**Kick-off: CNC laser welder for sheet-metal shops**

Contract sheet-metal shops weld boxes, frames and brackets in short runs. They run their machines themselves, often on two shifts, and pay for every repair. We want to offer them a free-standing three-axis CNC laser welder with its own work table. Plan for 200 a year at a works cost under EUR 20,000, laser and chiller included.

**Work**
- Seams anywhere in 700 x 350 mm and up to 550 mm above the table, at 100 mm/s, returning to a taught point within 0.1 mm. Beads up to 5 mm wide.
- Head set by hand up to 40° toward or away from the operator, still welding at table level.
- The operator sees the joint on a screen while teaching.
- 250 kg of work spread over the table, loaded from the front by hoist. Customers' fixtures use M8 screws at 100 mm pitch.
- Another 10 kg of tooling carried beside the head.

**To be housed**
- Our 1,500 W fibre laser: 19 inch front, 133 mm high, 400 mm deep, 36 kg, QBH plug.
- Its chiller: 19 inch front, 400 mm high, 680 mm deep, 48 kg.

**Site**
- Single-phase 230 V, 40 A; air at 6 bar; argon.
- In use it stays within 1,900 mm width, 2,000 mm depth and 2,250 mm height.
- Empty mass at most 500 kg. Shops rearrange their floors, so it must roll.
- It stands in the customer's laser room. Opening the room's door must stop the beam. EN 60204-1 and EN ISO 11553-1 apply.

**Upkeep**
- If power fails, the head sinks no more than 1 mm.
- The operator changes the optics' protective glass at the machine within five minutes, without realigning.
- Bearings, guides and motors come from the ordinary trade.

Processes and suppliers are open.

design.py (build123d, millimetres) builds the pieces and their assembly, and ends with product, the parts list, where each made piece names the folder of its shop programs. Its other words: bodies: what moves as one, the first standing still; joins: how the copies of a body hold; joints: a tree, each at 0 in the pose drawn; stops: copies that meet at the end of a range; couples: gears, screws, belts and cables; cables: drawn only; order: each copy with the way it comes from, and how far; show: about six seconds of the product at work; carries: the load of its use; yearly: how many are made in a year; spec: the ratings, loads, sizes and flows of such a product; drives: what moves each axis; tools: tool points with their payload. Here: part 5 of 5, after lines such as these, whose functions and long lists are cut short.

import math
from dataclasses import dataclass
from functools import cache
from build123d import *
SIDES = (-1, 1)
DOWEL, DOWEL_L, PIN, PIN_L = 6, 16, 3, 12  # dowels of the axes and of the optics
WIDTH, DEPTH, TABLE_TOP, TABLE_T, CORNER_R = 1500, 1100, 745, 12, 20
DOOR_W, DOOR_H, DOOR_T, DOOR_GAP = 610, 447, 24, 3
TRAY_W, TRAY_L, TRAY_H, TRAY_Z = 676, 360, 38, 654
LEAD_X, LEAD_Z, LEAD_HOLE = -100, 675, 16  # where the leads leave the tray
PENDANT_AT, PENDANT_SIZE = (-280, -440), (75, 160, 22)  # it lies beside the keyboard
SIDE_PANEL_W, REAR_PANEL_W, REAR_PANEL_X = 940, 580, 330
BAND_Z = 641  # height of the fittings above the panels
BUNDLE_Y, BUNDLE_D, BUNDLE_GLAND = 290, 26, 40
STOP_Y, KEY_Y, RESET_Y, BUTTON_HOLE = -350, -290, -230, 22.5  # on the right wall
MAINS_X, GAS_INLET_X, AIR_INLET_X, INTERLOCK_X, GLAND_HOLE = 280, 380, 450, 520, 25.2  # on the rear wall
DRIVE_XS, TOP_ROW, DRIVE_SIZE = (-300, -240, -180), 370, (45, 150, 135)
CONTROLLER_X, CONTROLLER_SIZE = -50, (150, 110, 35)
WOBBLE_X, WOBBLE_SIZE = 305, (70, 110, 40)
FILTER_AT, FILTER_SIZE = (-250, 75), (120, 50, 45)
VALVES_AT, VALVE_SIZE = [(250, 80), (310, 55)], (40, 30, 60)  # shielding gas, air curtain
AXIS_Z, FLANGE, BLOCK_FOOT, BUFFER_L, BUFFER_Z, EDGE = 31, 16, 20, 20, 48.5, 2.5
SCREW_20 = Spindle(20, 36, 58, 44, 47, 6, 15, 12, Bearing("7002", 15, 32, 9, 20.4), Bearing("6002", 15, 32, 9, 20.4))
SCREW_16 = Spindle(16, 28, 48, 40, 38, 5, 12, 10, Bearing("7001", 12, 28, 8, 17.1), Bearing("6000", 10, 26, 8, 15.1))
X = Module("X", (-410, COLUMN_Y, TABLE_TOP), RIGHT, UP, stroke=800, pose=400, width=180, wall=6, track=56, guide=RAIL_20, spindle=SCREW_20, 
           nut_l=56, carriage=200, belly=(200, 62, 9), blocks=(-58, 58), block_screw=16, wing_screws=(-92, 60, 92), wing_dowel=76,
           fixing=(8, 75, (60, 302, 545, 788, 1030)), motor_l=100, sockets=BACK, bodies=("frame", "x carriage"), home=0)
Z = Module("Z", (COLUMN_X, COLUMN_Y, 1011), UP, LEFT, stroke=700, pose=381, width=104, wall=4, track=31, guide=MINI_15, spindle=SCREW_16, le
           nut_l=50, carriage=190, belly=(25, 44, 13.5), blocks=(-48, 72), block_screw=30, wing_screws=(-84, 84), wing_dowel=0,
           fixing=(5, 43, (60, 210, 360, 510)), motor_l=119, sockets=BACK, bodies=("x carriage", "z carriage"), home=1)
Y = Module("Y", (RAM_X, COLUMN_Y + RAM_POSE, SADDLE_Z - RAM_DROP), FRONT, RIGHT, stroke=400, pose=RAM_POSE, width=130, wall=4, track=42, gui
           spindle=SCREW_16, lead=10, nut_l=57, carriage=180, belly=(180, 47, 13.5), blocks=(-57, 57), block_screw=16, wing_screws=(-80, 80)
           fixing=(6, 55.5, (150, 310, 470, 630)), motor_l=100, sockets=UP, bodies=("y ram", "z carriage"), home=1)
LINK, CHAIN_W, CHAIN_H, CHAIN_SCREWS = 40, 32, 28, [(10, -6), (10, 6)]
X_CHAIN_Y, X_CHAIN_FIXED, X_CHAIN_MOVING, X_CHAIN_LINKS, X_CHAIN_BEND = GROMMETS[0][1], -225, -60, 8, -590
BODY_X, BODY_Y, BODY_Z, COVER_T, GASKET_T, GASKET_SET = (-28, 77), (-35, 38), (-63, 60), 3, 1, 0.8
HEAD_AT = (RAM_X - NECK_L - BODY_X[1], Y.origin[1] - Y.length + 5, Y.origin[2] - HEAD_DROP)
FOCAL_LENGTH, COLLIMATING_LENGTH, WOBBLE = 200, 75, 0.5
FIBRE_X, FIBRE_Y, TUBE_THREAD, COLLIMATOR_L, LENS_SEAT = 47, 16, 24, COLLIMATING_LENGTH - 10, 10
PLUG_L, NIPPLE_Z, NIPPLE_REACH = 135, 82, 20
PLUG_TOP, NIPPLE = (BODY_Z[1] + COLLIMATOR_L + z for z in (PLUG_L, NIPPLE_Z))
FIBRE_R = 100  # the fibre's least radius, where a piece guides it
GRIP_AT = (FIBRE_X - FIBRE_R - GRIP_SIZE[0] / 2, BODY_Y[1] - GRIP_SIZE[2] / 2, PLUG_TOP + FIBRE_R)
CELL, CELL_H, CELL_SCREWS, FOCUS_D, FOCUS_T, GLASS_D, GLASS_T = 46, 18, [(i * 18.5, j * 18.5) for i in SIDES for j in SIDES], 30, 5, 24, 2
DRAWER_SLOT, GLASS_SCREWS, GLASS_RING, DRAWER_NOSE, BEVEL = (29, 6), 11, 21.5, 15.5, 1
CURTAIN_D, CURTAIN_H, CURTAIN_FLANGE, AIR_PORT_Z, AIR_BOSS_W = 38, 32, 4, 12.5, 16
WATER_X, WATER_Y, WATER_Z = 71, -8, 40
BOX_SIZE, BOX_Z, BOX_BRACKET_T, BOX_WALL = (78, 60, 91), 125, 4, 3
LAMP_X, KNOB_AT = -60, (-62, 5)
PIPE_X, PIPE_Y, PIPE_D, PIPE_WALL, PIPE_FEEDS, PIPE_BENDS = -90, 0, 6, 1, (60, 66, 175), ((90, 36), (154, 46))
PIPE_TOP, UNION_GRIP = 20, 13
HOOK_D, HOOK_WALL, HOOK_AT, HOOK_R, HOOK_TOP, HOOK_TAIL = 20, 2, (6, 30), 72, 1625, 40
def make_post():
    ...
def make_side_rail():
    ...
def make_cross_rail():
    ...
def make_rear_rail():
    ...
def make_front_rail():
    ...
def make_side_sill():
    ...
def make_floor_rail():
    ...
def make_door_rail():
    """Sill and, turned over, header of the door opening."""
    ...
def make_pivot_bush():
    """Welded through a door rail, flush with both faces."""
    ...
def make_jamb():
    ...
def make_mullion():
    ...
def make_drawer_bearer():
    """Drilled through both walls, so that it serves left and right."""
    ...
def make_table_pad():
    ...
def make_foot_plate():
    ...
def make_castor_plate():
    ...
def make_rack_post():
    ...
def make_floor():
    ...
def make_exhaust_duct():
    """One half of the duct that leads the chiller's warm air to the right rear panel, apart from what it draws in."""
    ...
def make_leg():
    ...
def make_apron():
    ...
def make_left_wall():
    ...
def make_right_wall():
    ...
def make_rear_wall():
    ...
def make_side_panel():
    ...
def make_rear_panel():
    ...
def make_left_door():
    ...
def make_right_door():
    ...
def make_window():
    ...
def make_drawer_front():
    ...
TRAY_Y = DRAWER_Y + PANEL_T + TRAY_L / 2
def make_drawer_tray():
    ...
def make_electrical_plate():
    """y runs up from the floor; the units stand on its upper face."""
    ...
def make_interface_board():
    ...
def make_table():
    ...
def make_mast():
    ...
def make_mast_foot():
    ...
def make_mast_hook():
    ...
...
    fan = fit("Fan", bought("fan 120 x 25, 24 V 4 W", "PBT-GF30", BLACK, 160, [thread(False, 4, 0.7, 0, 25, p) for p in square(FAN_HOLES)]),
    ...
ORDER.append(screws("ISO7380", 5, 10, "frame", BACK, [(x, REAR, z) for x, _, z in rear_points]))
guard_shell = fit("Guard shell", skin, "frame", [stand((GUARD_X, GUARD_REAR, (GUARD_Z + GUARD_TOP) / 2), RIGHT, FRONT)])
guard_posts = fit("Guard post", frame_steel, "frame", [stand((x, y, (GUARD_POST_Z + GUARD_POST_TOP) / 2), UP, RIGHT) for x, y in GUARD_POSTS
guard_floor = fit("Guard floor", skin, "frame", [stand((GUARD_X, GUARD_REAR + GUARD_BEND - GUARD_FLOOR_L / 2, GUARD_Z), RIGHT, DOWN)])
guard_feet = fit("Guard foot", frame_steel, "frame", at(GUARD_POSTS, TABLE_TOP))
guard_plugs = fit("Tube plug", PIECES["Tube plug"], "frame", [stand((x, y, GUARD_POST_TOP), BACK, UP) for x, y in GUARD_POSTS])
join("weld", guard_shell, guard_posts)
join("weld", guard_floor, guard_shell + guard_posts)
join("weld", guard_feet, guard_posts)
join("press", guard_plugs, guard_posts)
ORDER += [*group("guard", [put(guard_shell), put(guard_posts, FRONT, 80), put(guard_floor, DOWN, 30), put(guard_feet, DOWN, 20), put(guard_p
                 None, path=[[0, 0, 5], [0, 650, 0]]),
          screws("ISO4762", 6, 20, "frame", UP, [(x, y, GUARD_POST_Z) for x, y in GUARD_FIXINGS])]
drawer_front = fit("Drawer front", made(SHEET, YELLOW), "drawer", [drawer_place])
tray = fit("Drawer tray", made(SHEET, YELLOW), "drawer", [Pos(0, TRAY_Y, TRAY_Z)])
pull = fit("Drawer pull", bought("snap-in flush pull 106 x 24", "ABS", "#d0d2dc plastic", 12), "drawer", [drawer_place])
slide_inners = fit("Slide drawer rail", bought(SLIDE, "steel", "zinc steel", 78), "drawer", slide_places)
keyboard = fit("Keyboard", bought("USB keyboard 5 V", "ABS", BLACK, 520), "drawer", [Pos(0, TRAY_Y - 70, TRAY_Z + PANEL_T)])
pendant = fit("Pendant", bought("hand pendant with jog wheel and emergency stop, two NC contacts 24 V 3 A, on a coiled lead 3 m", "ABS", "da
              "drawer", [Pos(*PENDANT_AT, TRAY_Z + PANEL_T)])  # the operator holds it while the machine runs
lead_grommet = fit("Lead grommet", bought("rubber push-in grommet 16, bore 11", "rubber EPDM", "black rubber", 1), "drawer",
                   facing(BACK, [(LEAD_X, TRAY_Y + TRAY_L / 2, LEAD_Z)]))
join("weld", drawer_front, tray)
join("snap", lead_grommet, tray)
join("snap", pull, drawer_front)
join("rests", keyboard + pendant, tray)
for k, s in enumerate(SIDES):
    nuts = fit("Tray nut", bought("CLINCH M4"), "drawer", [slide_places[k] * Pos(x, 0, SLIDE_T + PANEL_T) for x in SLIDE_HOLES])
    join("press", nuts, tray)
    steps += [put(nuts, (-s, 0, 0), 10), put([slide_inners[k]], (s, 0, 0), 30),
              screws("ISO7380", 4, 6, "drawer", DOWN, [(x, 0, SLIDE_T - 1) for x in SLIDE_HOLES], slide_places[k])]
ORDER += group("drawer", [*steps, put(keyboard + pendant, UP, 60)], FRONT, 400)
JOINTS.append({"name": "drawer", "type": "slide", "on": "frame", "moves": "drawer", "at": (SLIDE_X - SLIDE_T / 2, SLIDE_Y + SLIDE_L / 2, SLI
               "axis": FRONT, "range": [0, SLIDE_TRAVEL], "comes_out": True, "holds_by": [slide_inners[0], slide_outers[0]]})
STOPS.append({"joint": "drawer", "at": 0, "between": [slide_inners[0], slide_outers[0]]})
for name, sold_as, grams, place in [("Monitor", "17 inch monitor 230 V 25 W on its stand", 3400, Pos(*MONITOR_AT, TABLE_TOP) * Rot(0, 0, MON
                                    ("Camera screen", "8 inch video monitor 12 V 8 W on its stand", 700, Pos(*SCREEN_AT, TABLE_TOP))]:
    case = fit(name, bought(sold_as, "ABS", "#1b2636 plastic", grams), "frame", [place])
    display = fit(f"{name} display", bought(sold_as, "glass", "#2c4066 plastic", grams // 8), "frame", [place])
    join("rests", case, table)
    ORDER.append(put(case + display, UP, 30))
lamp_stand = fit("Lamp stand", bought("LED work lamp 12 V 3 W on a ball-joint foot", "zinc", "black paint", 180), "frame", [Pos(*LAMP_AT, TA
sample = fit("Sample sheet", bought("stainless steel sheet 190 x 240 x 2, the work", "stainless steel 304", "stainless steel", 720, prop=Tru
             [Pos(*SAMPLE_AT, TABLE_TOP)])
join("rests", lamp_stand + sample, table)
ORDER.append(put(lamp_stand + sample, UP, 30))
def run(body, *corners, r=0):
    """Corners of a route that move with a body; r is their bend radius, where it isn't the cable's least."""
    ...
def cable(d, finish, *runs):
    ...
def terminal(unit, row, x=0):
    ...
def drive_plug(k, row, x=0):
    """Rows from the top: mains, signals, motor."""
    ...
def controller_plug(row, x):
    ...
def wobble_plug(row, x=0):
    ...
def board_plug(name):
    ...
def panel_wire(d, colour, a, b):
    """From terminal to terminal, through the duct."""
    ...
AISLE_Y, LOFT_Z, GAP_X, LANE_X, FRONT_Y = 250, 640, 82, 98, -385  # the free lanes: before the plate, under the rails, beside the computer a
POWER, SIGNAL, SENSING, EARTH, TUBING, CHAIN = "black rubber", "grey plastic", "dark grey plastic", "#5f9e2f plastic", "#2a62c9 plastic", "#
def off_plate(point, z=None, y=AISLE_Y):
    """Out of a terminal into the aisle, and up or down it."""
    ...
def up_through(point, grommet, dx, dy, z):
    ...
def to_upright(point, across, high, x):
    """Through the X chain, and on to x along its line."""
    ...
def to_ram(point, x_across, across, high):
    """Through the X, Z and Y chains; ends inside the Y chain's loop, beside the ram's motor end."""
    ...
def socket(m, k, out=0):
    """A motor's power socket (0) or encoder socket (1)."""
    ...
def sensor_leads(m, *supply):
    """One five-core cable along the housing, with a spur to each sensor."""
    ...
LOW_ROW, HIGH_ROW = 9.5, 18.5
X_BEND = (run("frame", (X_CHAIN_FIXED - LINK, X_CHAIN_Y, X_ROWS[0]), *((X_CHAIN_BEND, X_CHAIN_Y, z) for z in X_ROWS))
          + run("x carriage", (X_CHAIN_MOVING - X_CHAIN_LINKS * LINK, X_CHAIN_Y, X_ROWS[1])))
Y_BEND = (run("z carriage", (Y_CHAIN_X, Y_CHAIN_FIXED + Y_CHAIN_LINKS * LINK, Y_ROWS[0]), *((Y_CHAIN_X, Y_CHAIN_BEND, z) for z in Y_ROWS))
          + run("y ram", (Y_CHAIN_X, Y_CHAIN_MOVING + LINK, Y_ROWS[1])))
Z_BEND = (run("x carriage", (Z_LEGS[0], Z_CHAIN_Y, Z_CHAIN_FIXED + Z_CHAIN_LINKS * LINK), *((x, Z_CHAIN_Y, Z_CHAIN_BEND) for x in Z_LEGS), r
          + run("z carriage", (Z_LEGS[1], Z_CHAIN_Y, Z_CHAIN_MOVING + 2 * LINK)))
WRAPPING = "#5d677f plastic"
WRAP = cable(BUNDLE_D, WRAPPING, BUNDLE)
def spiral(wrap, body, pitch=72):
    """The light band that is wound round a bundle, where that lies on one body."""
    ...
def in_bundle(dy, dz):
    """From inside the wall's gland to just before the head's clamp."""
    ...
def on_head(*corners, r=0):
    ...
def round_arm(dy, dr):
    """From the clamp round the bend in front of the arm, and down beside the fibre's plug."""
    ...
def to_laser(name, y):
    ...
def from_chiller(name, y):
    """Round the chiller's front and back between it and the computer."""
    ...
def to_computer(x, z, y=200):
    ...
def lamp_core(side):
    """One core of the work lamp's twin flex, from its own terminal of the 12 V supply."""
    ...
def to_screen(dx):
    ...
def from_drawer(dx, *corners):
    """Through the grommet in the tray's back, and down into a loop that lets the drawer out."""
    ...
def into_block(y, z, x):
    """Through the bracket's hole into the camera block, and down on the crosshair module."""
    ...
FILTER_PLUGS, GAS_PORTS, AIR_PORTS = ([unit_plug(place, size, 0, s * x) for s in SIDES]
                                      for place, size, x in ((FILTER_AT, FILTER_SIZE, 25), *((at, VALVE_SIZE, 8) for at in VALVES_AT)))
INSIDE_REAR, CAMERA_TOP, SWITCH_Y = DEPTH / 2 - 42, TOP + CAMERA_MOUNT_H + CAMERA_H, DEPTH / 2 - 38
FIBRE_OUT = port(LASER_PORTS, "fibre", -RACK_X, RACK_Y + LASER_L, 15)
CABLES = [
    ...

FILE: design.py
    cable(3, POWER, from_drawer(3, (LEAD_X + 3, TRAY_Y - 3, TRAY_Z + 10)), run("frame", (-40, 170, 590)), to_computer(-40, 250, 170)),
    cable(5, POWER, from_drawer(-2, *((PENDANT_AT[0], PENDANT_AT[1] + PENDANT_SIZE[1] / 2 + y, TRAY_Z + 12) for y in (0, 40))),
          off_plate(terminal("Terminal strip", 1, 9), 590, 230)[::-1]),
    panel_wire(3, SIGNAL, terminal("Terminal strip", -1, 9), terminal("Safety relay", 1)),
    panel_wire(3, SIGNAL, terminal("Terminal strip", -1, 27), controller_plug(1, -24)),
    *(cable(5, SIGNAL, run("frame", (WIDTH / 2 - 42, y, BAND_Z), (630 - 7 * k, y, BAND_Z), (630 - 7 * k, 275, BAND_Z - 50)),
            off_plate(terminal("Safety relay", 1), BAND_Z - 50, 275)[::-1]) for k, y in enumerate((STOP_Y, KEY_Y, RESET_Y))),
    cable(5, SIGNAL, run("frame", (INTERLOCK_X, INSIDE_REAR, BAND_Z), (INTERLOCK_X, 400, BAND_Z - 10), (INTERLOCK_X, 275, BAND_Z - 35)),
          off_plate(terminal("Safety relay", 1), BAND_Z - 35, 275)[::-1]),
    *(cable(3, POWER, run("frame", (s * (REAR_PANEL_X - 60), 540, 430), (92, 540, 430), (92, 400, 430)), off_plate(board_plug("fans"), y=400)[::-1])
      for s in SIDES),

    # Motors, encoders and sensors
    *(cable(d, finish, up_through(drive_plug(0, row, -6), 1, dx, -2, TABLE_TOP + AXIS_Z), run("frame", socket(X, k, 16), socket(X, k)))
      for k, (d, finish, row, dx) in enumerate(((7, POWER, -1, 5), (6, SIGNAL, 0, -7)))),
    *sensor_leads(X, up_through(board_plug("X sensors"), 1, 8, 7, TABLE_TOP + 26), run("frame", X.point(-80, X.width / 2 + 6, 8))),
    *(cable(d, finish, to_upright(drive_plug(2, row, -6), across, high, X_CHAIN_MOVING + 48),
            run("x carriage", (X_CHAIN_MOVING + 48, y, z), (socket(Z, k)[0], y, z), socket(Z, k, out), socket(Z, k)))
      for k, (d, finish, row, across, high, y, z, out) in enumerate(((7, POWER, -1, 0, LOW_ROW, 366, 856, 54), (6, SIGNAL, 0, 2, HIGH_ROW, 372, 846, 22)))),
    *sensor_leads(Z, to_upright(board_plug("Z sensors"), -4.5, HIGH_ROW, X_CHAIN_MOVING + 25),
                  run("x carriage", (X_CHAIN_MOVING + 25, 385, 880), Z.point(-60, Z.width / 2 + 6, 8))),
    *(cable(d, finish, to_ram(drive_plug(1, row, -6), x_across, across, high), run("y ram", socket(Y, k, 40 + across), socket(Y, k)))
      for k, (d, finish, row, x_across, across, high) in enumerate(((7, POWER, -1, 8.5, -8, LOW_ROW), (6, SIGNAL, 0, 9, -6, HIGH_ROW)))),
    *sensor_leads(Y, to_ram(board_plug("Y sensors"), -9.5, 4, HIGH_ROW),
                  run("y ram", Y.point(-45, 20, 95), Y.point(-45, Y.width / 2 + 6, 95), Y.point(-45, Y.width / 2 + 6, 8))),
    cable(7, POWER, to_ram(wobble_plug(-1), -8.5, 0, LOW_ROW),
          run("y ram", Y.point(-60, 15, 100), Y.point(-60, Y.width / 2 + 7, 100), Y.point(-60, Y.width / 2 + 7, 14), Y.point(-10, Y.width / 2 + 12, 14),
              Y.point(470, Y.width / 2 + 12, 14), Y.point(500, Y.width / 2 + 150, -40)),
          on_head((0, 125, -46), (0, 125, 30), (0, BODY_Y[1] + 26, 30), r=35)),
    *(cable(4, SENSING, on_head((0, BODY_Y[1] - 4, 30), *corners))
      for corners in ([(0, 20, 30), (-18, FIBRE_Y, 16), (-18, FIBRE_Y, 0), (FIBRE_X - 42, FIBRE_Y, 0)],
                      [(0, 18, 30), (-16, 18, 10), (-16, 26, -50), (FIBRE_X, 26, -50), (FIBRE_X, 0, -50), (FIBRE_X, 0, -42)])),
    *(cable(CHAIN_H, CHAIN, bend) for bend in (X_BEND, Y_BEND, Z_BEND)),

    # Fibre, water, gas, air and video
    WRAP, *(spiral(WRAP, body) for body in ("frame", "head")), cable(16, WRAPPING, on_head(GRIP_AT), round_arm(0, 0)),
    *(cable(5, BLACK, run("frame", *((HOOK_X + x, HOOK_Y - HOOK_R + s * (HOOK_R + y), HOOK_TOP - 6)
                                     for x, y in ((0, -12.5), (15.5, -12.5), (15.5, 44), (-15.5, 44), (-15.5, -12.5), (-2, -12.5))))) for s in SIDES),
    cable(8, WRAPPING, run("frame", FIBRE_OUT, *((FIBRE_OUT[0], BUNDLE_Y - 4, z) for z in (FIBRE_OUT[2], BAND_Z)), r=200), in_bundle(-4, 0)[1:],
          on_head((FIBRE_X, FIBRE_Y, GRIP_AT[2]), (FIBRE_X, FIBRE_Y, PLUG_TOP), r=FIBRE_R)),
    *(cable(10, TUBING, from_chiller(source, y), to_laser(end, y)) for source, end, y in (("laser_out", "water_in", 215), ("laser_in", "water_out", 200))),
    cable(6, TUBING, from_chiller("head_out", 180), run("frame", (-600, 180, 560)), in_bundle(3, -7), round_arm(4, 0),
          on_head((WATER_X - 2, 45, 165), (FIBRE_X + 12, 95, 160), (FIBRE_X, 95, NIPPLE), (FIBRE_X, FIBRE_Y + NIPPLE_REACH, NIPPLE))),
    cable(6, TUBING, on_head((FIBRE_X, FIBRE_Y - NIPPLE_REACH, NIPPLE), (FIBRE_X, -35, NIPPLE), (55, -60, 300)),
          on_head((120, -105, 285), (215, -112, 225), (215, -112, 115), (100, -112, 92), r=150),
          on_head((WATER_X, -60, 118), (WATER_X, WATER_Y, 118), (WATER_X, WATER_Y, TOP + 6))),
    cable(6, TUBING, from_chiller("head_in", 190), run("frame", (-600, 190, 575)), in_bundle(8, 0), round_arm(2, 4),
          on_head((WATER_X, 36, 175), (WATER_X, 84, 110), (WATER_X, 84, WATER_Z), (WATER_X, BODY_Y[1] + 6, WATER_Z))),
    cable(8, TUBING, run("frame", (GAS_INLET_X, DEPTH / 2 - 24, BAND_Z), (GAS_INLET_X, 380, BAND_Z - 20), (105, 380, BAND_Z - 20), (105, 340, GAS_PORTS[1][2])),
          off_plate(GAS_PORTS[1], y=340)[::-1]),
    cable(6, POWER, off_plate(GAS_PORTS[0], 600, 235), run("frame", (-600, 235, 600)), in_bundle(3, 7), round_arm(-3, 3),
          on_head((WATER_X, 30, 170), (WATER_X - 2, 62, 135), (-10, 60, 110), (PIPE_X, 48, 66), (PIPE_X, PIPE_Y, 66), (PIPE_X, PIPE_Y, PIPE_TOP + 2), r=30)),
    cable(6, TUBING, run("frame", (AIR_INLET_X, DEPTH / 2 - 24, BAND_Z), (AIR_INLET_X, 305, BAND_Z - 25), (105, 305, BAND_Z - 25), (105, 305, AIR_PORTS[1][2])),
          off_plate(AIR_PORTS[1], y=305)[::-1]),
    cable(6, TUBING, off_plate(AIR_PORTS[0], 612, 225), run("frame", (-600, 225, 612)), in_bundle(-4, -8), round_arm(-4, -1),
          on_head((WATER_X - 1, 26, 160), (WATER_X - 2, 66, 115), (0, 62, 80), (-58, 36, 40), (-66, 0, AIR_PORT[2]), (AIR_PORT[0] - 6, 0, AIR_PORT[2]), r=30)),
    cable(4, POWER, on_head((7, 0, CAMERA_TOP + 32), (7, 0, 228), (-22, 4, 228)), into_block(4, BOX_Z + 28, -35)),
    cable(4, POWER, to_screen(0)[::-1], run("frame", (-600, 330, LOFT_Z)), in_bundle(-4, 7), round_arm(-3, -4)[:1],
          on_head((40, 0, 300), (-22, -4, 262), r=40), into_block(-4, BOX_Z + 28, -55)),
    cable(3, POWER, off_plate(terminal("Supply 12 V", 1), 625, 262), run("frame", (-600, 262, 625)), in_bundle(-10, 0), round_arm(-5, -2)[:1],
          on_head((45, -4, 290), (-7, -2, 245), (-7, 0, CAMERA_TOP + 16), r=40)),
    cable(3, POWER, off_plate(board_plug("laser"), 632, 268), run("frame", (-600, 268, 632)), in_bundle(2, 0), round_arm(3, -4)[:1],
          on_head((30, 28, 300), (-22, 24, 215), (-22, 3, BOX_Z + 21), (BOX_X - 15, 3, BOX_Z + 21), (BOX_X + LAMP_X, 0, BOX_Z + 5),
                  (BOX_X + LAMP_X, 0, BOX_Z + BOX_SIZE[2] / 2 - 18))),
    cable(3, POWER, on_head((-7, 0, CAMERA_TOP + 16), (-7, 0, 208), (-20, -2, 208)), into_block(-2, BOX_Z + 21, -45)),
    cable(3, POWER, on_head((BOX_X - 50, 8, BOX_Z - BOX_SIZE[2] / 2 + BOX_WALL + 14), (BOX_X - 50, 8, BOX_Z + KNOB_AT[1]),
                            (BOX_X + KNOB_AT[0], 18 - BOX_SIZE[1] / 2, BOX_Z + KNOB_AT[1]))),
    cable(3, POWER, off_plate(terminal("Supply 12 V", 1), LOFT_Z), to_screen(5)),
    *(lamp_core(side) for side in SIDES),
]

if __name__ == "__main__":
    assembly = Compound(children=[
        *[place * make_foot_plate() for place in PLACES["Foot plate"]],  # Foot plate
        *[place * make_nut(20, 30, 18) for place in PLACES["Weld nut"]],  # Weld nut
        *[place * make_post() for place in PLACES["Post"]],  # Post
        *[place * make_side_sill() for place in PLACES["Side sill"]],  # Side sill
        *[place * make_side_rail() for place in PLACES["Side rail"]],  # Side rail
        *[place * make_floor_rail() for place in PLACES["Floor rail"]],  # Floor rail
        *[place * make_door_rail() for place in PLACES["Door rail"]],  # Door rail
        *[place * make_pivot_bush() for place in PLACES["Pivot bush"]],  # Pivot bush
        *[place * make_jamb() for place in PLACES["Jamb"]],  # Jamb
        PLACES["Mullion"][0] * make_mullion(),  # Mullion-1
        *[place * make_cross_rail() for place in PLACES["Cross rail"]],  # Cross rail
        PLACES["Rear rail"][0] * make_rear_rail(),  # Rear rail-1
        PLACES["Front rail"][0] * make_front_rail(),  # Front rail-1
        *[place * make_drawer_bearer() for place in PLACES["Drawer bearer"]],  # Drawer bearer
        *[place * make_table_pad() for place in PLACES["Table pad"]],  # Table pad
        *[place * make_castor_plate() for place in PLACES["Castor plate"]],  # Castor plate
        PLACES["Floor"][0] * make_floor(),  # Floor-1
        *[place * make_rack_post() for place in PLACES["Rack post"]],  # Rack post
        *[place * make_exhaust_duct() for place in PLACES["Exhaust duct"]],  # Exhaust duct
        *[place * make_leg() for place in PLACES["Leg"]],  # Leg
        PLACES["Apron"][0] * make_apron(),  # Apron-1
        PLACES["Left wall"][0] * make_left_wall(),  # Left wall-1
        PLACES["Right wall"][0] * make_right_wall(),  # Right wall-1
        PLACES["Rear wall"][0] * make_rear_wall(),  # Rear wall-1
        *[place * make_tube_plug() for place in PLACES["Tube plug"]],  # Tube plug
        *[place * make_castor_fork() for place in PLACES["Castor fork"]],  # Castor fork
        *[place * make_castor_wheel() for place in PLACES["Castor wheel"]],  # Castor wheel
        *[place * make_levelling_foot() for place in PLACES["Levelling foot"]],  # Levelling foot
        *[place * make_nut(20, 30, 10) for place in PLACES["Foot nut"]],  # Foot nut
        *[place * make_screw("ISO7380", 6, 10) for place in PLACES["Button screw M6x10"]],  # Button screw M6x10
        *[place * make_ring(5, 7.1, 12) for place in PLACES["Panel standoff"]],  # Panel standoff
        *[place * make_clinch_nut(5, 8.7, 6.4) for place in PLACES["Floor nut"]],  # Floor nut
        *[place * make_pin(6, 12) for place in PLACES["Earth stud M6x12"]],  # Earth stud M6x12
        *[place * make_earth_lug() for place in PLACES["Earth lug"]],  # Earth lug
        *[place * make_nut(6, 10, 7) for place in PLACES["Earth nut"]],  # Earth nut
        *[place * make_rivet_nut(6) for place in PLACES["Rivet nut M6"]],  # Rivet nut M6
        *[place * make_rivet_nut(3) for place in PLACES["Rivet nut M3"]],  # Rivet nut M3
        *[place * make_rivet_nut(4) for place in PLACES["Rivet nut M4"]],  # Rivet nut M4
        PLACES["Emergency stop"][0] * make_panel_unit(STOP_HEAD),  # Emergency stop-1
        *[place * make_nut(22, 27, 4) for place in PLACES["Panel nut M22"]],  # Panel nut M22
        PLACES["Laser key"][0] * make_panel_unit(BUTTON_HEAD_22, grip=(2, 18, 16)),  # Laser key-1
        PLACES["Reset button"][0] * make_panel_unit(BUTTON_HEAD_22),  # Reset button-1
        PLACES["Interlock socket"][0] * make_panel_unit(BUTTON_HEAD_22),  # Interlock socket-1
        PLACES["Main switch"][0] * make_main_switch(),  # Main switch-1
        PLACES["Main switch handle"][0] * make_main_switch_handle(),  # Main switch handle-1
        PLACES["Mains gland"][0] * make_mains_gland(),  # Mains gland-1
        PLACES["Gland nut"][0] * make_nut(25, 32, 6),  # Gland nut-1
        *[place * make_screw("ISO7380", 4, 16) for place in PLACES["Button screw M4x16"]],  # Button screw M4x16
        *[place * make_panel_unit(UNION_HEAD, behind=24, bore=8) for place in PLACES["Gas inlet"]],  # Gas inlet
        PLACES["Bundle gland"][0] * make_bundle_gland(),  # Bundle gland-1
        PLACES["Bundle gland nut"][0] * make_nut(BUNDLE_GLAND, 46, 7),  # Bundle gland nut-1
        *[place * make_grommet() for place in PLACES["Grommet"]],  # Grommet
        PLACES["Electrical plate"][0] * make_electrical_plate(),  # Electrical plate-1
        *[place * make_ring(3, 4.2, 12) for place in PLACES["Board standoff"]],  # Board standoff
        PLACES["Interface board"][0] * make_interface_board(),  # Interface board-1
        *[place * make_cased_unit(DRIVE_SIZE, 3) for place in PLACES["Servo drive"]],  # Servo drive
        PLACES["Motion controller"][0] * make_cased_unit(CONTROLLER_SIZE),  # Motion controller-1
        PLACES["Wobble controller"][0] * make_cased_unit(WOBBLE_SIZE),  # Wobble controller-1
        PLACES["Mains filter"][0] * make_cased_unit(FILTER_SIZE, 1),  # Mains filter-1
        *[place * make_cased_unit(VALVE_SIZE, 1) for place in PLACES["Gas valve"]],  # Gas valve
        PLACES["DIN rail"][0] * make_din_rail(),  # DIN rail-1
        PLACES["Wire duct"][0] * make_wire_duct(),  # Wire duct-1
        PLACES["Main breaker"][0] * make_din_unit(*DIN_UNITS["Main breaker"][1:]),  # Main breaker-1
        PLACES["Branch breaker"][0] * make_din_unit(*DIN_UNITS["Branch breaker"][1:]),  # Branch breaker-1
        PLACES["Contactor"][0] * make_din_unit(*DIN_UNITS["Contactor"][1:]),  # Contactor-1
        PLACES["Safety relay"][0] * make_din_unit(*DIN_UNITS["Safety relay"][1:]),  # Safety relay-1
        PLACES["Supply 24 V"][0] * make_din_unit(*DIN_UNITS["Supply 24 V"][1:]),  # Supply 24 V-1
        PLACES["Supply 15 V"][0] * make_din_unit(*DIN_UNITS["Supply 15 V"][1:]),  # Supply 15 V-1
        PLACES["Supply 12 V"][0] * make_din_unit(*DIN_UNITS["Supply 12 V"][1:]),  # Supply 12 V-1
        PLACES["Terminal strip"][0] * make_din_unit(*DIN_UNITS["Terminal strip"][1:]),  # Terminal strip-1
        PLACES["Earth stud M6x15"][0] * make_pin(6, 15),  # Earth stud M6x15-1
        *[place * make_screw("ISO7380", 4, 6) for place in PLACES["Button screw M4x6"]],  # Button screw M4x6
        *[place * make_screw("ISO7380", 3, 8) for place in PLACES["Button screw M3x8"]],  # Button screw M3x8
        *[place * make_screw("ISO7380", 5, 10) for place in PLACES["Button screw M5x10"]],  # Button screw M5x10
        *[place * make_screw("ISO7380", 6, 20) for place in PLACES["Button screw M6x20"]],  # Button screw M6x20
        PLACES["Computer"][0] * make_computer(),  # Computer-1
        *[place * make_slide_outer() for place in PLACES["Slide cabinet rail"]],  # Slide cabinet rail
        *[place * make_screw("ISO7380", 4, 12) for place in PLACES["Button screw M4x12"]],  # Button screw M4x12
        PLACES["Table"][0] * make_table(),  # Table-1
        PLACES["Button screw M6x12"][0] * make_screw("ISO7380", 6, 12),  # Button screw M6x12-1
        *[place * make_screw("ISO10642", 8, 20) for place in PLACES["Countersunk screw M8x20"]],  # Countersunk screw M8x20
        PLACES["X housing"][0] * make_housing(X),  # X housing-1
        *[place * make_rail(X) for place in PLACES["X rail"]],  # X rail
        *[place * make_guide_block(X.guide) for place in PLACES["X guide block"]],  # X guide block
        PLACES["X carriage"][0] * make_carriage(X),  # X carriage-1
        PLACES["X ball screw"][0] * make_ball_screw(X),  # X ball screw-1
        PLACES["X ball nut"][0] * make_ball_nut(X),  # X ball nut-1
        PLACES["X bearing block"][0] * make_bearing_block(X),  # X bearing block-1
        PLACES["X end block"][0] * make_end_block(X),  # X end block-1
        *[place * make_buffer() for place in PLACES["Buffer"]],  # Buffer
        *[place * make_inner_ring(SCREW_20.fixed) for place in PLACES["Bearing 7002 inner ring"]],  # Bearing 7002 inner ring
        *[place * make_outer_ring(SCREW_20.fixed) for place in PLACES["Bearing 7002 outer ring"]],  # Bearing 7002 outer ring
        PLACES["Bearing 6002 inner ring"][0] * make_inner_ring(SCREW_20.floating),  # Bearing 6002 inner ring-1
        PLACES["Bearing 6002 outer ring"][0] * make_outer_ring(SCREW_20.floating),  # Bearing 6002 outer ring-1
        PLACES["Bearing cap 32"][0] * make_bearing_cap(SCREW_20),  # Bearing cap 32-1
        PLACES["Spacer 15"][0] * make_spacer(SCREW_20),  # Spacer 15-1
        PLACES["Lock nut M15"][0] * make_lock_nut(SCREW_20),  # Lock nut M15-1
        PLACES["Circlip 15"][0] * make_circlip(SCREW_20),  # Circlip 15-1
        PLACES["X dust cap"][0] * make_dust_cap(X),  # X dust cap-1
        PLACES["Coupling 12"][0] * make_coupling(SCREW_20),  # Coupling 12-1
        *[place * make_motor_mount() for place in PLACES["Motor mount"]],  # Motor mount
        PLACES["X motor"][0] * make_motor(X),  # X motor-1
        PLACES["X motor rotor"][0] * make_motor_rotor(),  # X motor rotor-1
        *[place * make_sensor() for place in PLACES["Axis sensor"]],  # Axis sensor
        PLACES["X lid"][0] * make_lid(X),  # X lid-1
        *[place * make_pin(DOWEL, DOWEL_L) for place in PLACES["Dowel"]],  # Dowel
        *[place * make_screw("ISO4762", 5, 16) for place in PLACES["Cap screw M5x16"]],  # Cap screw M5x16
        *[place * make_screw("ISO4762", 6, 20) for place in PLACES["Cap screw M6x20"]],  # Cap screw M6x20
        *[place * make_screw("ISO4762", 6, 25) for place in PLACES["Cap screw M6x25"]],  # Cap screw M6x25
        *[place * make_screw("ISO4762", 4, 14) for place in PLACES["Cap screw M4x14"]],  # Cap screw M4x14
        *[place * make_screw("ISO4762", 5, 30) for place in PLACES["Cap screw M5x30"]],  # Cap screw M5x30
        *[place * make_screw("ISO4762", 3, 16) for place in PLACES["Cap screw M3x16"]],  # Cap screw M3x16
        *[place * make_screw("ISO7380", 4, 10) for place in PLACES["Button screw M4x10"]],  # Button screw M4x10
        *[place * make_screw("ISO4762", 8, 20) for place in PLACES["Cap screw M8x20"]],  # Cap screw M8x20
        PLACES["Saddle"][0] * make_saddle(),  # Saddle-1
        PLACES["Y housing"][0] * make_housing(Y),  # Y housing-1
        *[place * make_rail(Y) for place in PLACES["Y rail"]],  # Y rail
        *[place * make_guide_block(Y.guide) for place in PLACES["Y guide block"]],  # Y guide block
        PLACES["Y carriage"][0] * make_carriage(Y),  # Y carriage-1
        PLACES["Y ball screw"][0] * make_ball_screw(Y),  # Y ball screw-1
        PLACES["Y ball nut"][0] * make_ball_nut(Y),  # Y ball nut-1
        PLACES["Y bearing block"][0] * make_bearing_block(Y),  # Y bearing block-1
        PLACES["Y end block"][0] * make_end_block(Y),  # Y end block-1
        *[place * make_inner_ring(SCREW_16.fixed) for place in PLACES["Bearing 7001 inner ring"]],  # Bearing 7001 inner ring

        *[place * make_outer_ring(SCREW_16.fixed) for place in PLACES["Bearing 7001 outer ring"]],  # Bearing 7001 outer ring
        *[place * make_inner_ring(SCREW_16.floating) for place in PLACES["Bearing 6000 inner ring"]],  # Bearing 6000 inner ring
        *[place * make_outer_ring(SCREW_16.floating) for place in PLACES["Bearing 6000 outer ring"]],  # Bearing 6000 outer ring
        *[place * make_bearing_cap(SCREW_16) for place in PLACES["Bearing cap 28"]],  # Bearing cap 28
        *[place * make_spacer(SCREW_16) for place in PLACES["Spacer 12"]],  # Spacer 12
        *[place * make_lock_nut(SCREW_16) for place in PLACES["Lock nut M12"]],  # Lock nut M12
        *[place * make_circlip(SCREW_16) for place in PLACES["Circlip 10"]],  # Circlip 10
        PLACES["Y dust cap"][0] * make_dust_cap(Y),  # Y dust cap-1
        *[place * make_coupling(SCREW_16) for place in PLACES["Coupling 10"]],  # Coupling 10
        PLACES["Y motor"][0] * make_motor(Y),  # Y motor-1
        PLACES["Y motor rotor"][0] * make_motor_rotor(),  # Y motor rotor-1
        PLACES["Y lid"][0] * make_lid(Y),  # Y lid-1
        *[place * make_screw("ISO4762", 4, 16) for place in PLACES["Cap screw M4x16"]],  # Cap screw M4x16
        *[place * make_screw("ISO4762", 5, 20) for place in PLACES["Cap screw M5x20"]],  # Cap screw M5x20
        PLACES["Column foot"][0] * make_column_foot(),  # Column foot-1
        PLACES["Back plate"][0] * make_back_plate(),  # Back plate-1
        *[place * make_rib() for place in PLACES["Rib"]],  # Rib
        PLACES["Z housing"][0] * make_housing(Z),  # Z housing-1
        *[place * make_rail(Z) for place in PLACES["Z rail"]],  # Z rail
        *[place * make_guide_block(Z.guide) for place in PLACES["Z guide block"]],  # Z guide block
        PLACES["Z carriage"][0] * make_carriage(Z),  # Z carriage-1
        PLACES["Z ball screw"][0] * make_ball_screw(Z),  # Z ball screw-1
        PLACES["Z ball nut"][0] * make_ball_nut(Z),  # Z ball nut-1
        PLACES["Z bearing block"][0] * make_bearing_block(Z),  # Z bearing block-1
        PLACES["Z end block"][0] * make_end_block(Z),  # Z end block-1
        PLACES["Z dust cap"][0] * make_dust_cap(Z),  # Z dust cap-1
        PLACES["Z motor"][0] * make_motor(Z),  # Z motor-1
        PLACES["Z motor rotor"][0] * make_motor_rotor(),  # Z motor rotor-1
        PLACES["Z lid"][0] * make_lid(Z),  # Z lid-1
        *[place * make_screw("ISO4762", 3, 12) for place in PLACES["Cap screw M3x12"]],  # Cap screw M3x12
        *[place * make_screw("ISO4762", 3, 30) for place in PLACES["Cap screw M3x30"]],  # Cap screw M3x30
        *[place * make_screw("ISO4762", 5, 25) for place in PLACES["Cap screw M5x25"]],  # Cap screw M5x25
        PLACES["Head body"][0] * make_head_body(),  # Head body-1
        PLACES["Pipe arm"][0] * make_pipe_arm(),  # Pipe arm-1
        PLACES["Arm nut"][0] * make_nut(8, 13, 6.8),  # Arm nut-1
        *[place * make_galvo_clamp() for place in PLACES["Galvo clamp"]],  # Galvo clamp
        *[place * make_pin(PIN, PIN_L) for place in PLACES["Optics pin"]],  # Optics pin
        *[place * make_galvo() for place in PLACES["Galvanometer"]],  # Galvanometer
        *[place * make_galvo_mirror() for place in PLACES["Galvanometer mirror"]],  # Galvanometer mirror
        *[place * make_screw("ISO4026", 3, 6) for place in PLACES["Set screw M3x6"]],  # Set screw M3x6
        *[place * make_screw("ISO7380", 3, 10) for place in PLACES["Button screw M3x10"]],  # Button screw M3x10
        PLACES["Mirror holder"][0] * make_mirror_holder(),  # Mirror holder-1
        PLACES["Dichroic mirror"][0] * make_dichroic(),  # Dichroic mirror-1
        *[place * make_screw("ISO4762", 3, 10) for place in PLACES["Cap screw M3x10"]],  # Cap screw M3x10
        PLACES["Head socket"][0] * make_head_socket(),  # Head socket-1
        PLACES["Cover gasket"][0] * make_cover_gasket(),  # Cover gasket-1
        PLACES["Head cover"][0] * make_head_cover(),  # Head cover-1
        PLACES["Camera mount"][0] * make_camera_mount(),  # Camera mount-1
        PLACES["Box bracket"][0] * make_box_bracket(),  # Box bracket-1
        PLACES["Camera block"][0] * make_camera_block(),  # Camera block-1
        PLACES["Crosshair module"][0] * make_crosshair_module(),  # Crosshair module-1
        PLACES["Emission lamp"][0] * make_panel_unit(LAMP_HEAD, 12, 18),  # Emission lamp-1
        PLACES["Panel nut M12"][0] * make_nut(12, 15, 4),  # Panel nut M12-1
        PLACES["Dimmer"][0] * make_panel_unit(DIMMER_HEAD, 8, 18),  # Dimmer-1
        PLACES["Panel nut M8"][0] * make_nut(8, 11, 4),  # Panel nut M8-1
        PLACES["Camera"][0] * make_camera(),  # Camera-1
        *[place * make_screw("ISO4762", 4, 30) for place in PLACES["Cap screw M4x30"]],  # Cap screw M4x30
        *[place * make_screw("TAPPING", 2.9, 13) for place in PLACES["Tapping screw 2.9x13"]],  # Tapping screw 2.9x13
        PLACES["Collimator tube"][0] * make_collimator_tube(),  # Collimator tube-1
        PLACES["Collimating lens"][0] * make_optic(20, 3, 1),  # Collimating lens-1
        PLACES["Collimator O-ring"][0] * make_o_ring(17),  # Collimator O-ring-1
        PLACES["Lens spacer"][0] * make_lens_spacer(),  # Lens spacer-1
        PLACES["Fibre socket"][0] * make_fibre_socket(),  # Fibre socket-1
        PLACES["Fibre plug"][0] * make_fibre_plug(),  # Fibre plug-1
        PLACES["Lens cell"][0] * make_lens_cell(),  # Lens cell-1
        PLACES["Focus lens"][0] * make_optic(FOCUS_D, FOCUS_T, 1),  # Focus lens-1
        PLACES["Focus O-ring"][0] * make_o_ring(26),  # Focus O-ring-1
        PLACES["Air curtain"][0] * make_air_curtain(),  # Air curtain-1
        PLACES["Glass drawer"][0] * make_glass_drawer(),  # Glass drawer-1
        PLACES["Cover glass"][0] * make_optic(GLASS_D, GLASS_T),  # Cover glass-1
        PLACES["Glass O-ring"][0] * make_o_ring(GLASS_RING),  # Glass O-ring-1
        PLACES["Nozzle tube"][0] * make_nozzle_tube(),  # Nozzle tube-1
        PLACES["Nozzle ring"][0] * make_nozzle_ring(),  # Nozzle ring-1
        PLACES["Nozzle cone"][0] * make_nozzle_cone(),  # Nozzle cone-1
        PLACES["Nozzle tip"][0] * make_nozzle_tip(),  # Nozzle tip-1
        *[place * make_push_in() for place in PLACES["Push-in fitting"]],  # Push-in fitting
        PLACES["Gas pipe"][0] * make_gas_pipe(),  # Gas pipe-1
        PLACES["Gas nozzle"][0] * make_gas_nozzle(),  # Gas nozzle-1
        *[place * make_screw("ISO4026", 4, 6) for place in PLACES["Set screw M4x6"]],  # Set screw M4x6
        PLACES["Gas union"][0] * make_gas_union(),  # Gas union-1
        PLACES["Bundle arm"][0] * make_bundle_arm(),  # Bundle arm-1
        PLACES["Bundle clamp"][0] * make_bundle_clamp(),  # Bundle clamp-1
        *[place * make_screw("ISO4762", 6, 40) for place in PLACES["Cap screw M6x40"]],  # Cap screw M6x40
        *[place * make_screw("ISO4762", 6, 14) for place in PLACES["Cap screw M6x14"]],  # Cap screw M6x14
        PLACES["Fixed seat"][0] * make_fixed_seat(),  # Fixed seat-1
        PLACES["Rotating seat"][0] * make_rotating_seat(),  # Rotating seat-1
        PLACES["Head plate"][0] * make_head_plate(),  # Head plate-1
        PLACES["Clamp knob"][0] * make_clamp_knob(),  # Clamp knob-1
        *[place * make_screw("ISO4762", 6, 16) for place in PLACES["Cap screw M6x16"]],  # Cap screw M6x16
        PLACES["Chain bracket"][0] * make_chain_bracket(),  # Chain bracket-1
        PLACES["Chain shelf"][0] * make_chain_shelf(),  # Chain shelf-1
        PLACES["Chain strap"][0] * make_chain_strap(),  # Chain strap-1
        *[place * make_chain_run(1) for place in PLACES["Drag chain of 1"]],  # Drag chain of 1
        *[place * make_screw("ISO7380", 4, 8) for place in PLACES["Button screw M4x8"]],  # Button screw M4x8
        PLACES["Drag chain of 8"][0] * make_chain_run(8),  # Drag chain of 8-1
        PLACES["Drag chain of 2"][0] * make_chain_run(2),  # Drag chain of 2-1
        *[place * make_chain_run(3) for place in PLACES["Drag chain of 3"]],  # Drag chain of 3
        PLACES["Mast foot"][0] * make_mast_foot(),  # Mast foot-1
        PLACES["Mast"][0] * make_mast(),  # Mast-1
        PLACES["Mast hook"][0] * make_mast_hook(),  # Mast hook-1
        *[place * make_cable_tie() for place in PLACES["Cable tie"]],  # Cable tie
        PLACES["Hook plug"][0] * make_hook_plug(),  # Hook plug-1
        PLACES["Hook saddle"][0] * make_hook_saddle(),  # Hook saddle-1
        PLACES["Cap screw M8x30"][0] * make_screw("ISO4762", 8, 30),  # Cap screw M8x30-1
        PLACES["Fibre laser"][0] * make_laser(),  # Fibre laser-1
        PLACES["Chiller"][0] * make_chiller(),  # Chiller-1
        PLACES["Magnetic catch"][0] * make_magnetic_catch(),  # Magnetic catch-1
        *[place * make_screw("ISO4762", 3, 25) for place in PLACES["Cap screw M3x25"]],  # Cap screw M3x25
        PLACES["Left door"][0] * make_left_door(),  # Left door-1
        *[place * make_pin(4, 12) for place in PLACES["Window stud"]],  # Window stud
        *[place * make_window() for place in PLACES["Window"]],  # Window
        *[place * make_ring(4.3, 9, 0.8) for place in PLACES["Window washer"]],  # Window washer
        *[place * make_nut(4, 7, 5) for place in PLACES["Window nut"]],  # Window nut
        *[place * make_ring(8.2, 16, DOOR_GAP) for place in PLACES["Pivot washer"]],  # Pivot washer
        *[place * make_ring(8.2, 16, 5) for place in PLACES["Pivot spacer"]],  # Pivot spacer
        *[place * make_pivot_screw() for place in PLACES["Pivot screw"]],  # Pivot screw
        PLACES["Right door"][0] * make_right_door(),  # Right door-1
        PLACES["Latch"][0] * make_latch(),  # Latch-1
        PLACES["Latch grip"][0] * make_latch_grip(),  # Latch grip-1
        PLACES["Latch cam"][0] * make_latch_cam(),  # Latch cam-1
        *[place * make_side_panel() for place in PLACES["Side panel"]],  # Side panel
        *[place * make_fan() for place in PLACES["Fan"]],  # Fan
        *[place * make_rear_panel() for place in PLACES["Rear panel"]],  # Rear panel
        PLACES["Guard shell"][0] * make_guard_shell(),  # Guard shell-1
        *[place * make_guard_post() for place in PLACES["Guard post"]],  # Guard post
        PLACES["Guard floor"][0] * make_guard_floor(),  # Guard floor-1
        *[place * make_guard_foot() for place in PLACES["Guard foot"]],  # Guard foot

        PLACES["Drawer front"][0] * make_drawer_front(),  # Drawer front-1
        PLACES["Drawer tray"][0] * make_drawer_tray(),  # Drawer tray-1
        PLACES["Drawer pull"][0] * make_drawer_pull(),  # Drawer pull-1
        *[place * make_slide_inner() for place in PLACES["Slide drawer rail"]],  # Slide drawer rail
        PLACES["Keyboard"][0] * make_keyboard(),  # Keyboard-1
        PLACES["Pendant"][0] * make_pendant(),  # Pendant-1
        PLACES["Lead grommet"][0] * make_lead_grommet(),  # Lead grommet-1
        *[place * make_clinch_nut(4, 7.9, 5.4) for place in PLACES["Tray nut"]],  # Tray nut
        PLACES["Monitor"][0] * make_monitor(),  # Monitor-1
        PLACES["Monitor display"][0] * make_display(MONITOR, MONITOR_LIFT, MONITOR_BEZEL),  # Monitor display-1
        PLACES["Camera screen"][0] * make_camera_screen(),  # Camera screen-1
        PLACES["Camera screen display"][0] * make_display(SCREEN, SCREEN_LIFT, SCREEN_BEZEL),  # Camera screen display-1
        PLACES["Lamp stand"][0] * make_lamp_stand(),  # Lamp stand-1
        PLACES["Sample sheet"][0] * make_sample(),  # Sample sheet-1
    ])

product = {
    "name": "Bench CNC fibre-laser welder",
    "yearly": 200,
    "pieces": PIECES,
    "bodies": BODIES,
    "joins": JOINS,
    "joints": JOINTS,
    "stops": STOPS,
    "couples": COUPLES,
    "drives": DRIVES,
    "tools": [{"on": "Nozzle tip-1", "at": head(0, 0, nozzle_z), "payload_kg": 10}],  # what Z may carry beside this head; it hangs on the head plate's M6 threads
    "cables": CABLES,
    "order": ORDER,
    "show": [{"move": {"x": 20, "y": -260, "z": round(TABLE_TOP + 2 - HEAD_AT[2] + FOCUS_DROP)}, "seconds": 1.2},
             {"move": {"x": 160, "wobble 1": WOBBLE, "wobble 2": -WOBBLE}, "seconds": 1.3, "steady": True},
             {"move": {"y": -70, "wobble 1": -WOBBLE, "wobble 2": WOBBLE}, "seconds": 1.3, "steady": True},
             {"move": {"x": 440, "y": -340, "z": 220, "tilt": 25, "wobble 1": 0, "wobble 2": 0}, "seconds": 1.4},
             {"move": {"x": 0, "y": 0, "z": 0, "tilt": 0}, "seconds": 1.3}],
    "carries": [{"on": ["Table-1"], "newtons": 2450}],
    "spec": {"grams": 443000, "volts": 230, "watts": 8000,
             "flows": [{"of": "water", "bar": 4, "in": head(WATER_X, WATER_Y, TOP - 8), "out": head(WATER_X, BODY_Y[1] - 8, WATER_Z), "bore": 2},
                       {"of": "air", "bar": 6, "in": head(AIR_PORT[0] + 6, *AIR_PORT[1:]), "out": head(CURTAIN_D / 2 - 2, *AIR_PORT[1:]), "bore": 0.4},
                       {"of": "argon", "bar": 1, "in": head(PIPE_X, PIPE_Y, PIPE_TOP + 4),
                        "out": head(PIPE_X + pipe_end.X + 38 * pipe_way.X, PIPE_Y, PIPE_TOP + pipe_end.Y + 38 * pipe_way.Y), "bore": 3}]},
}
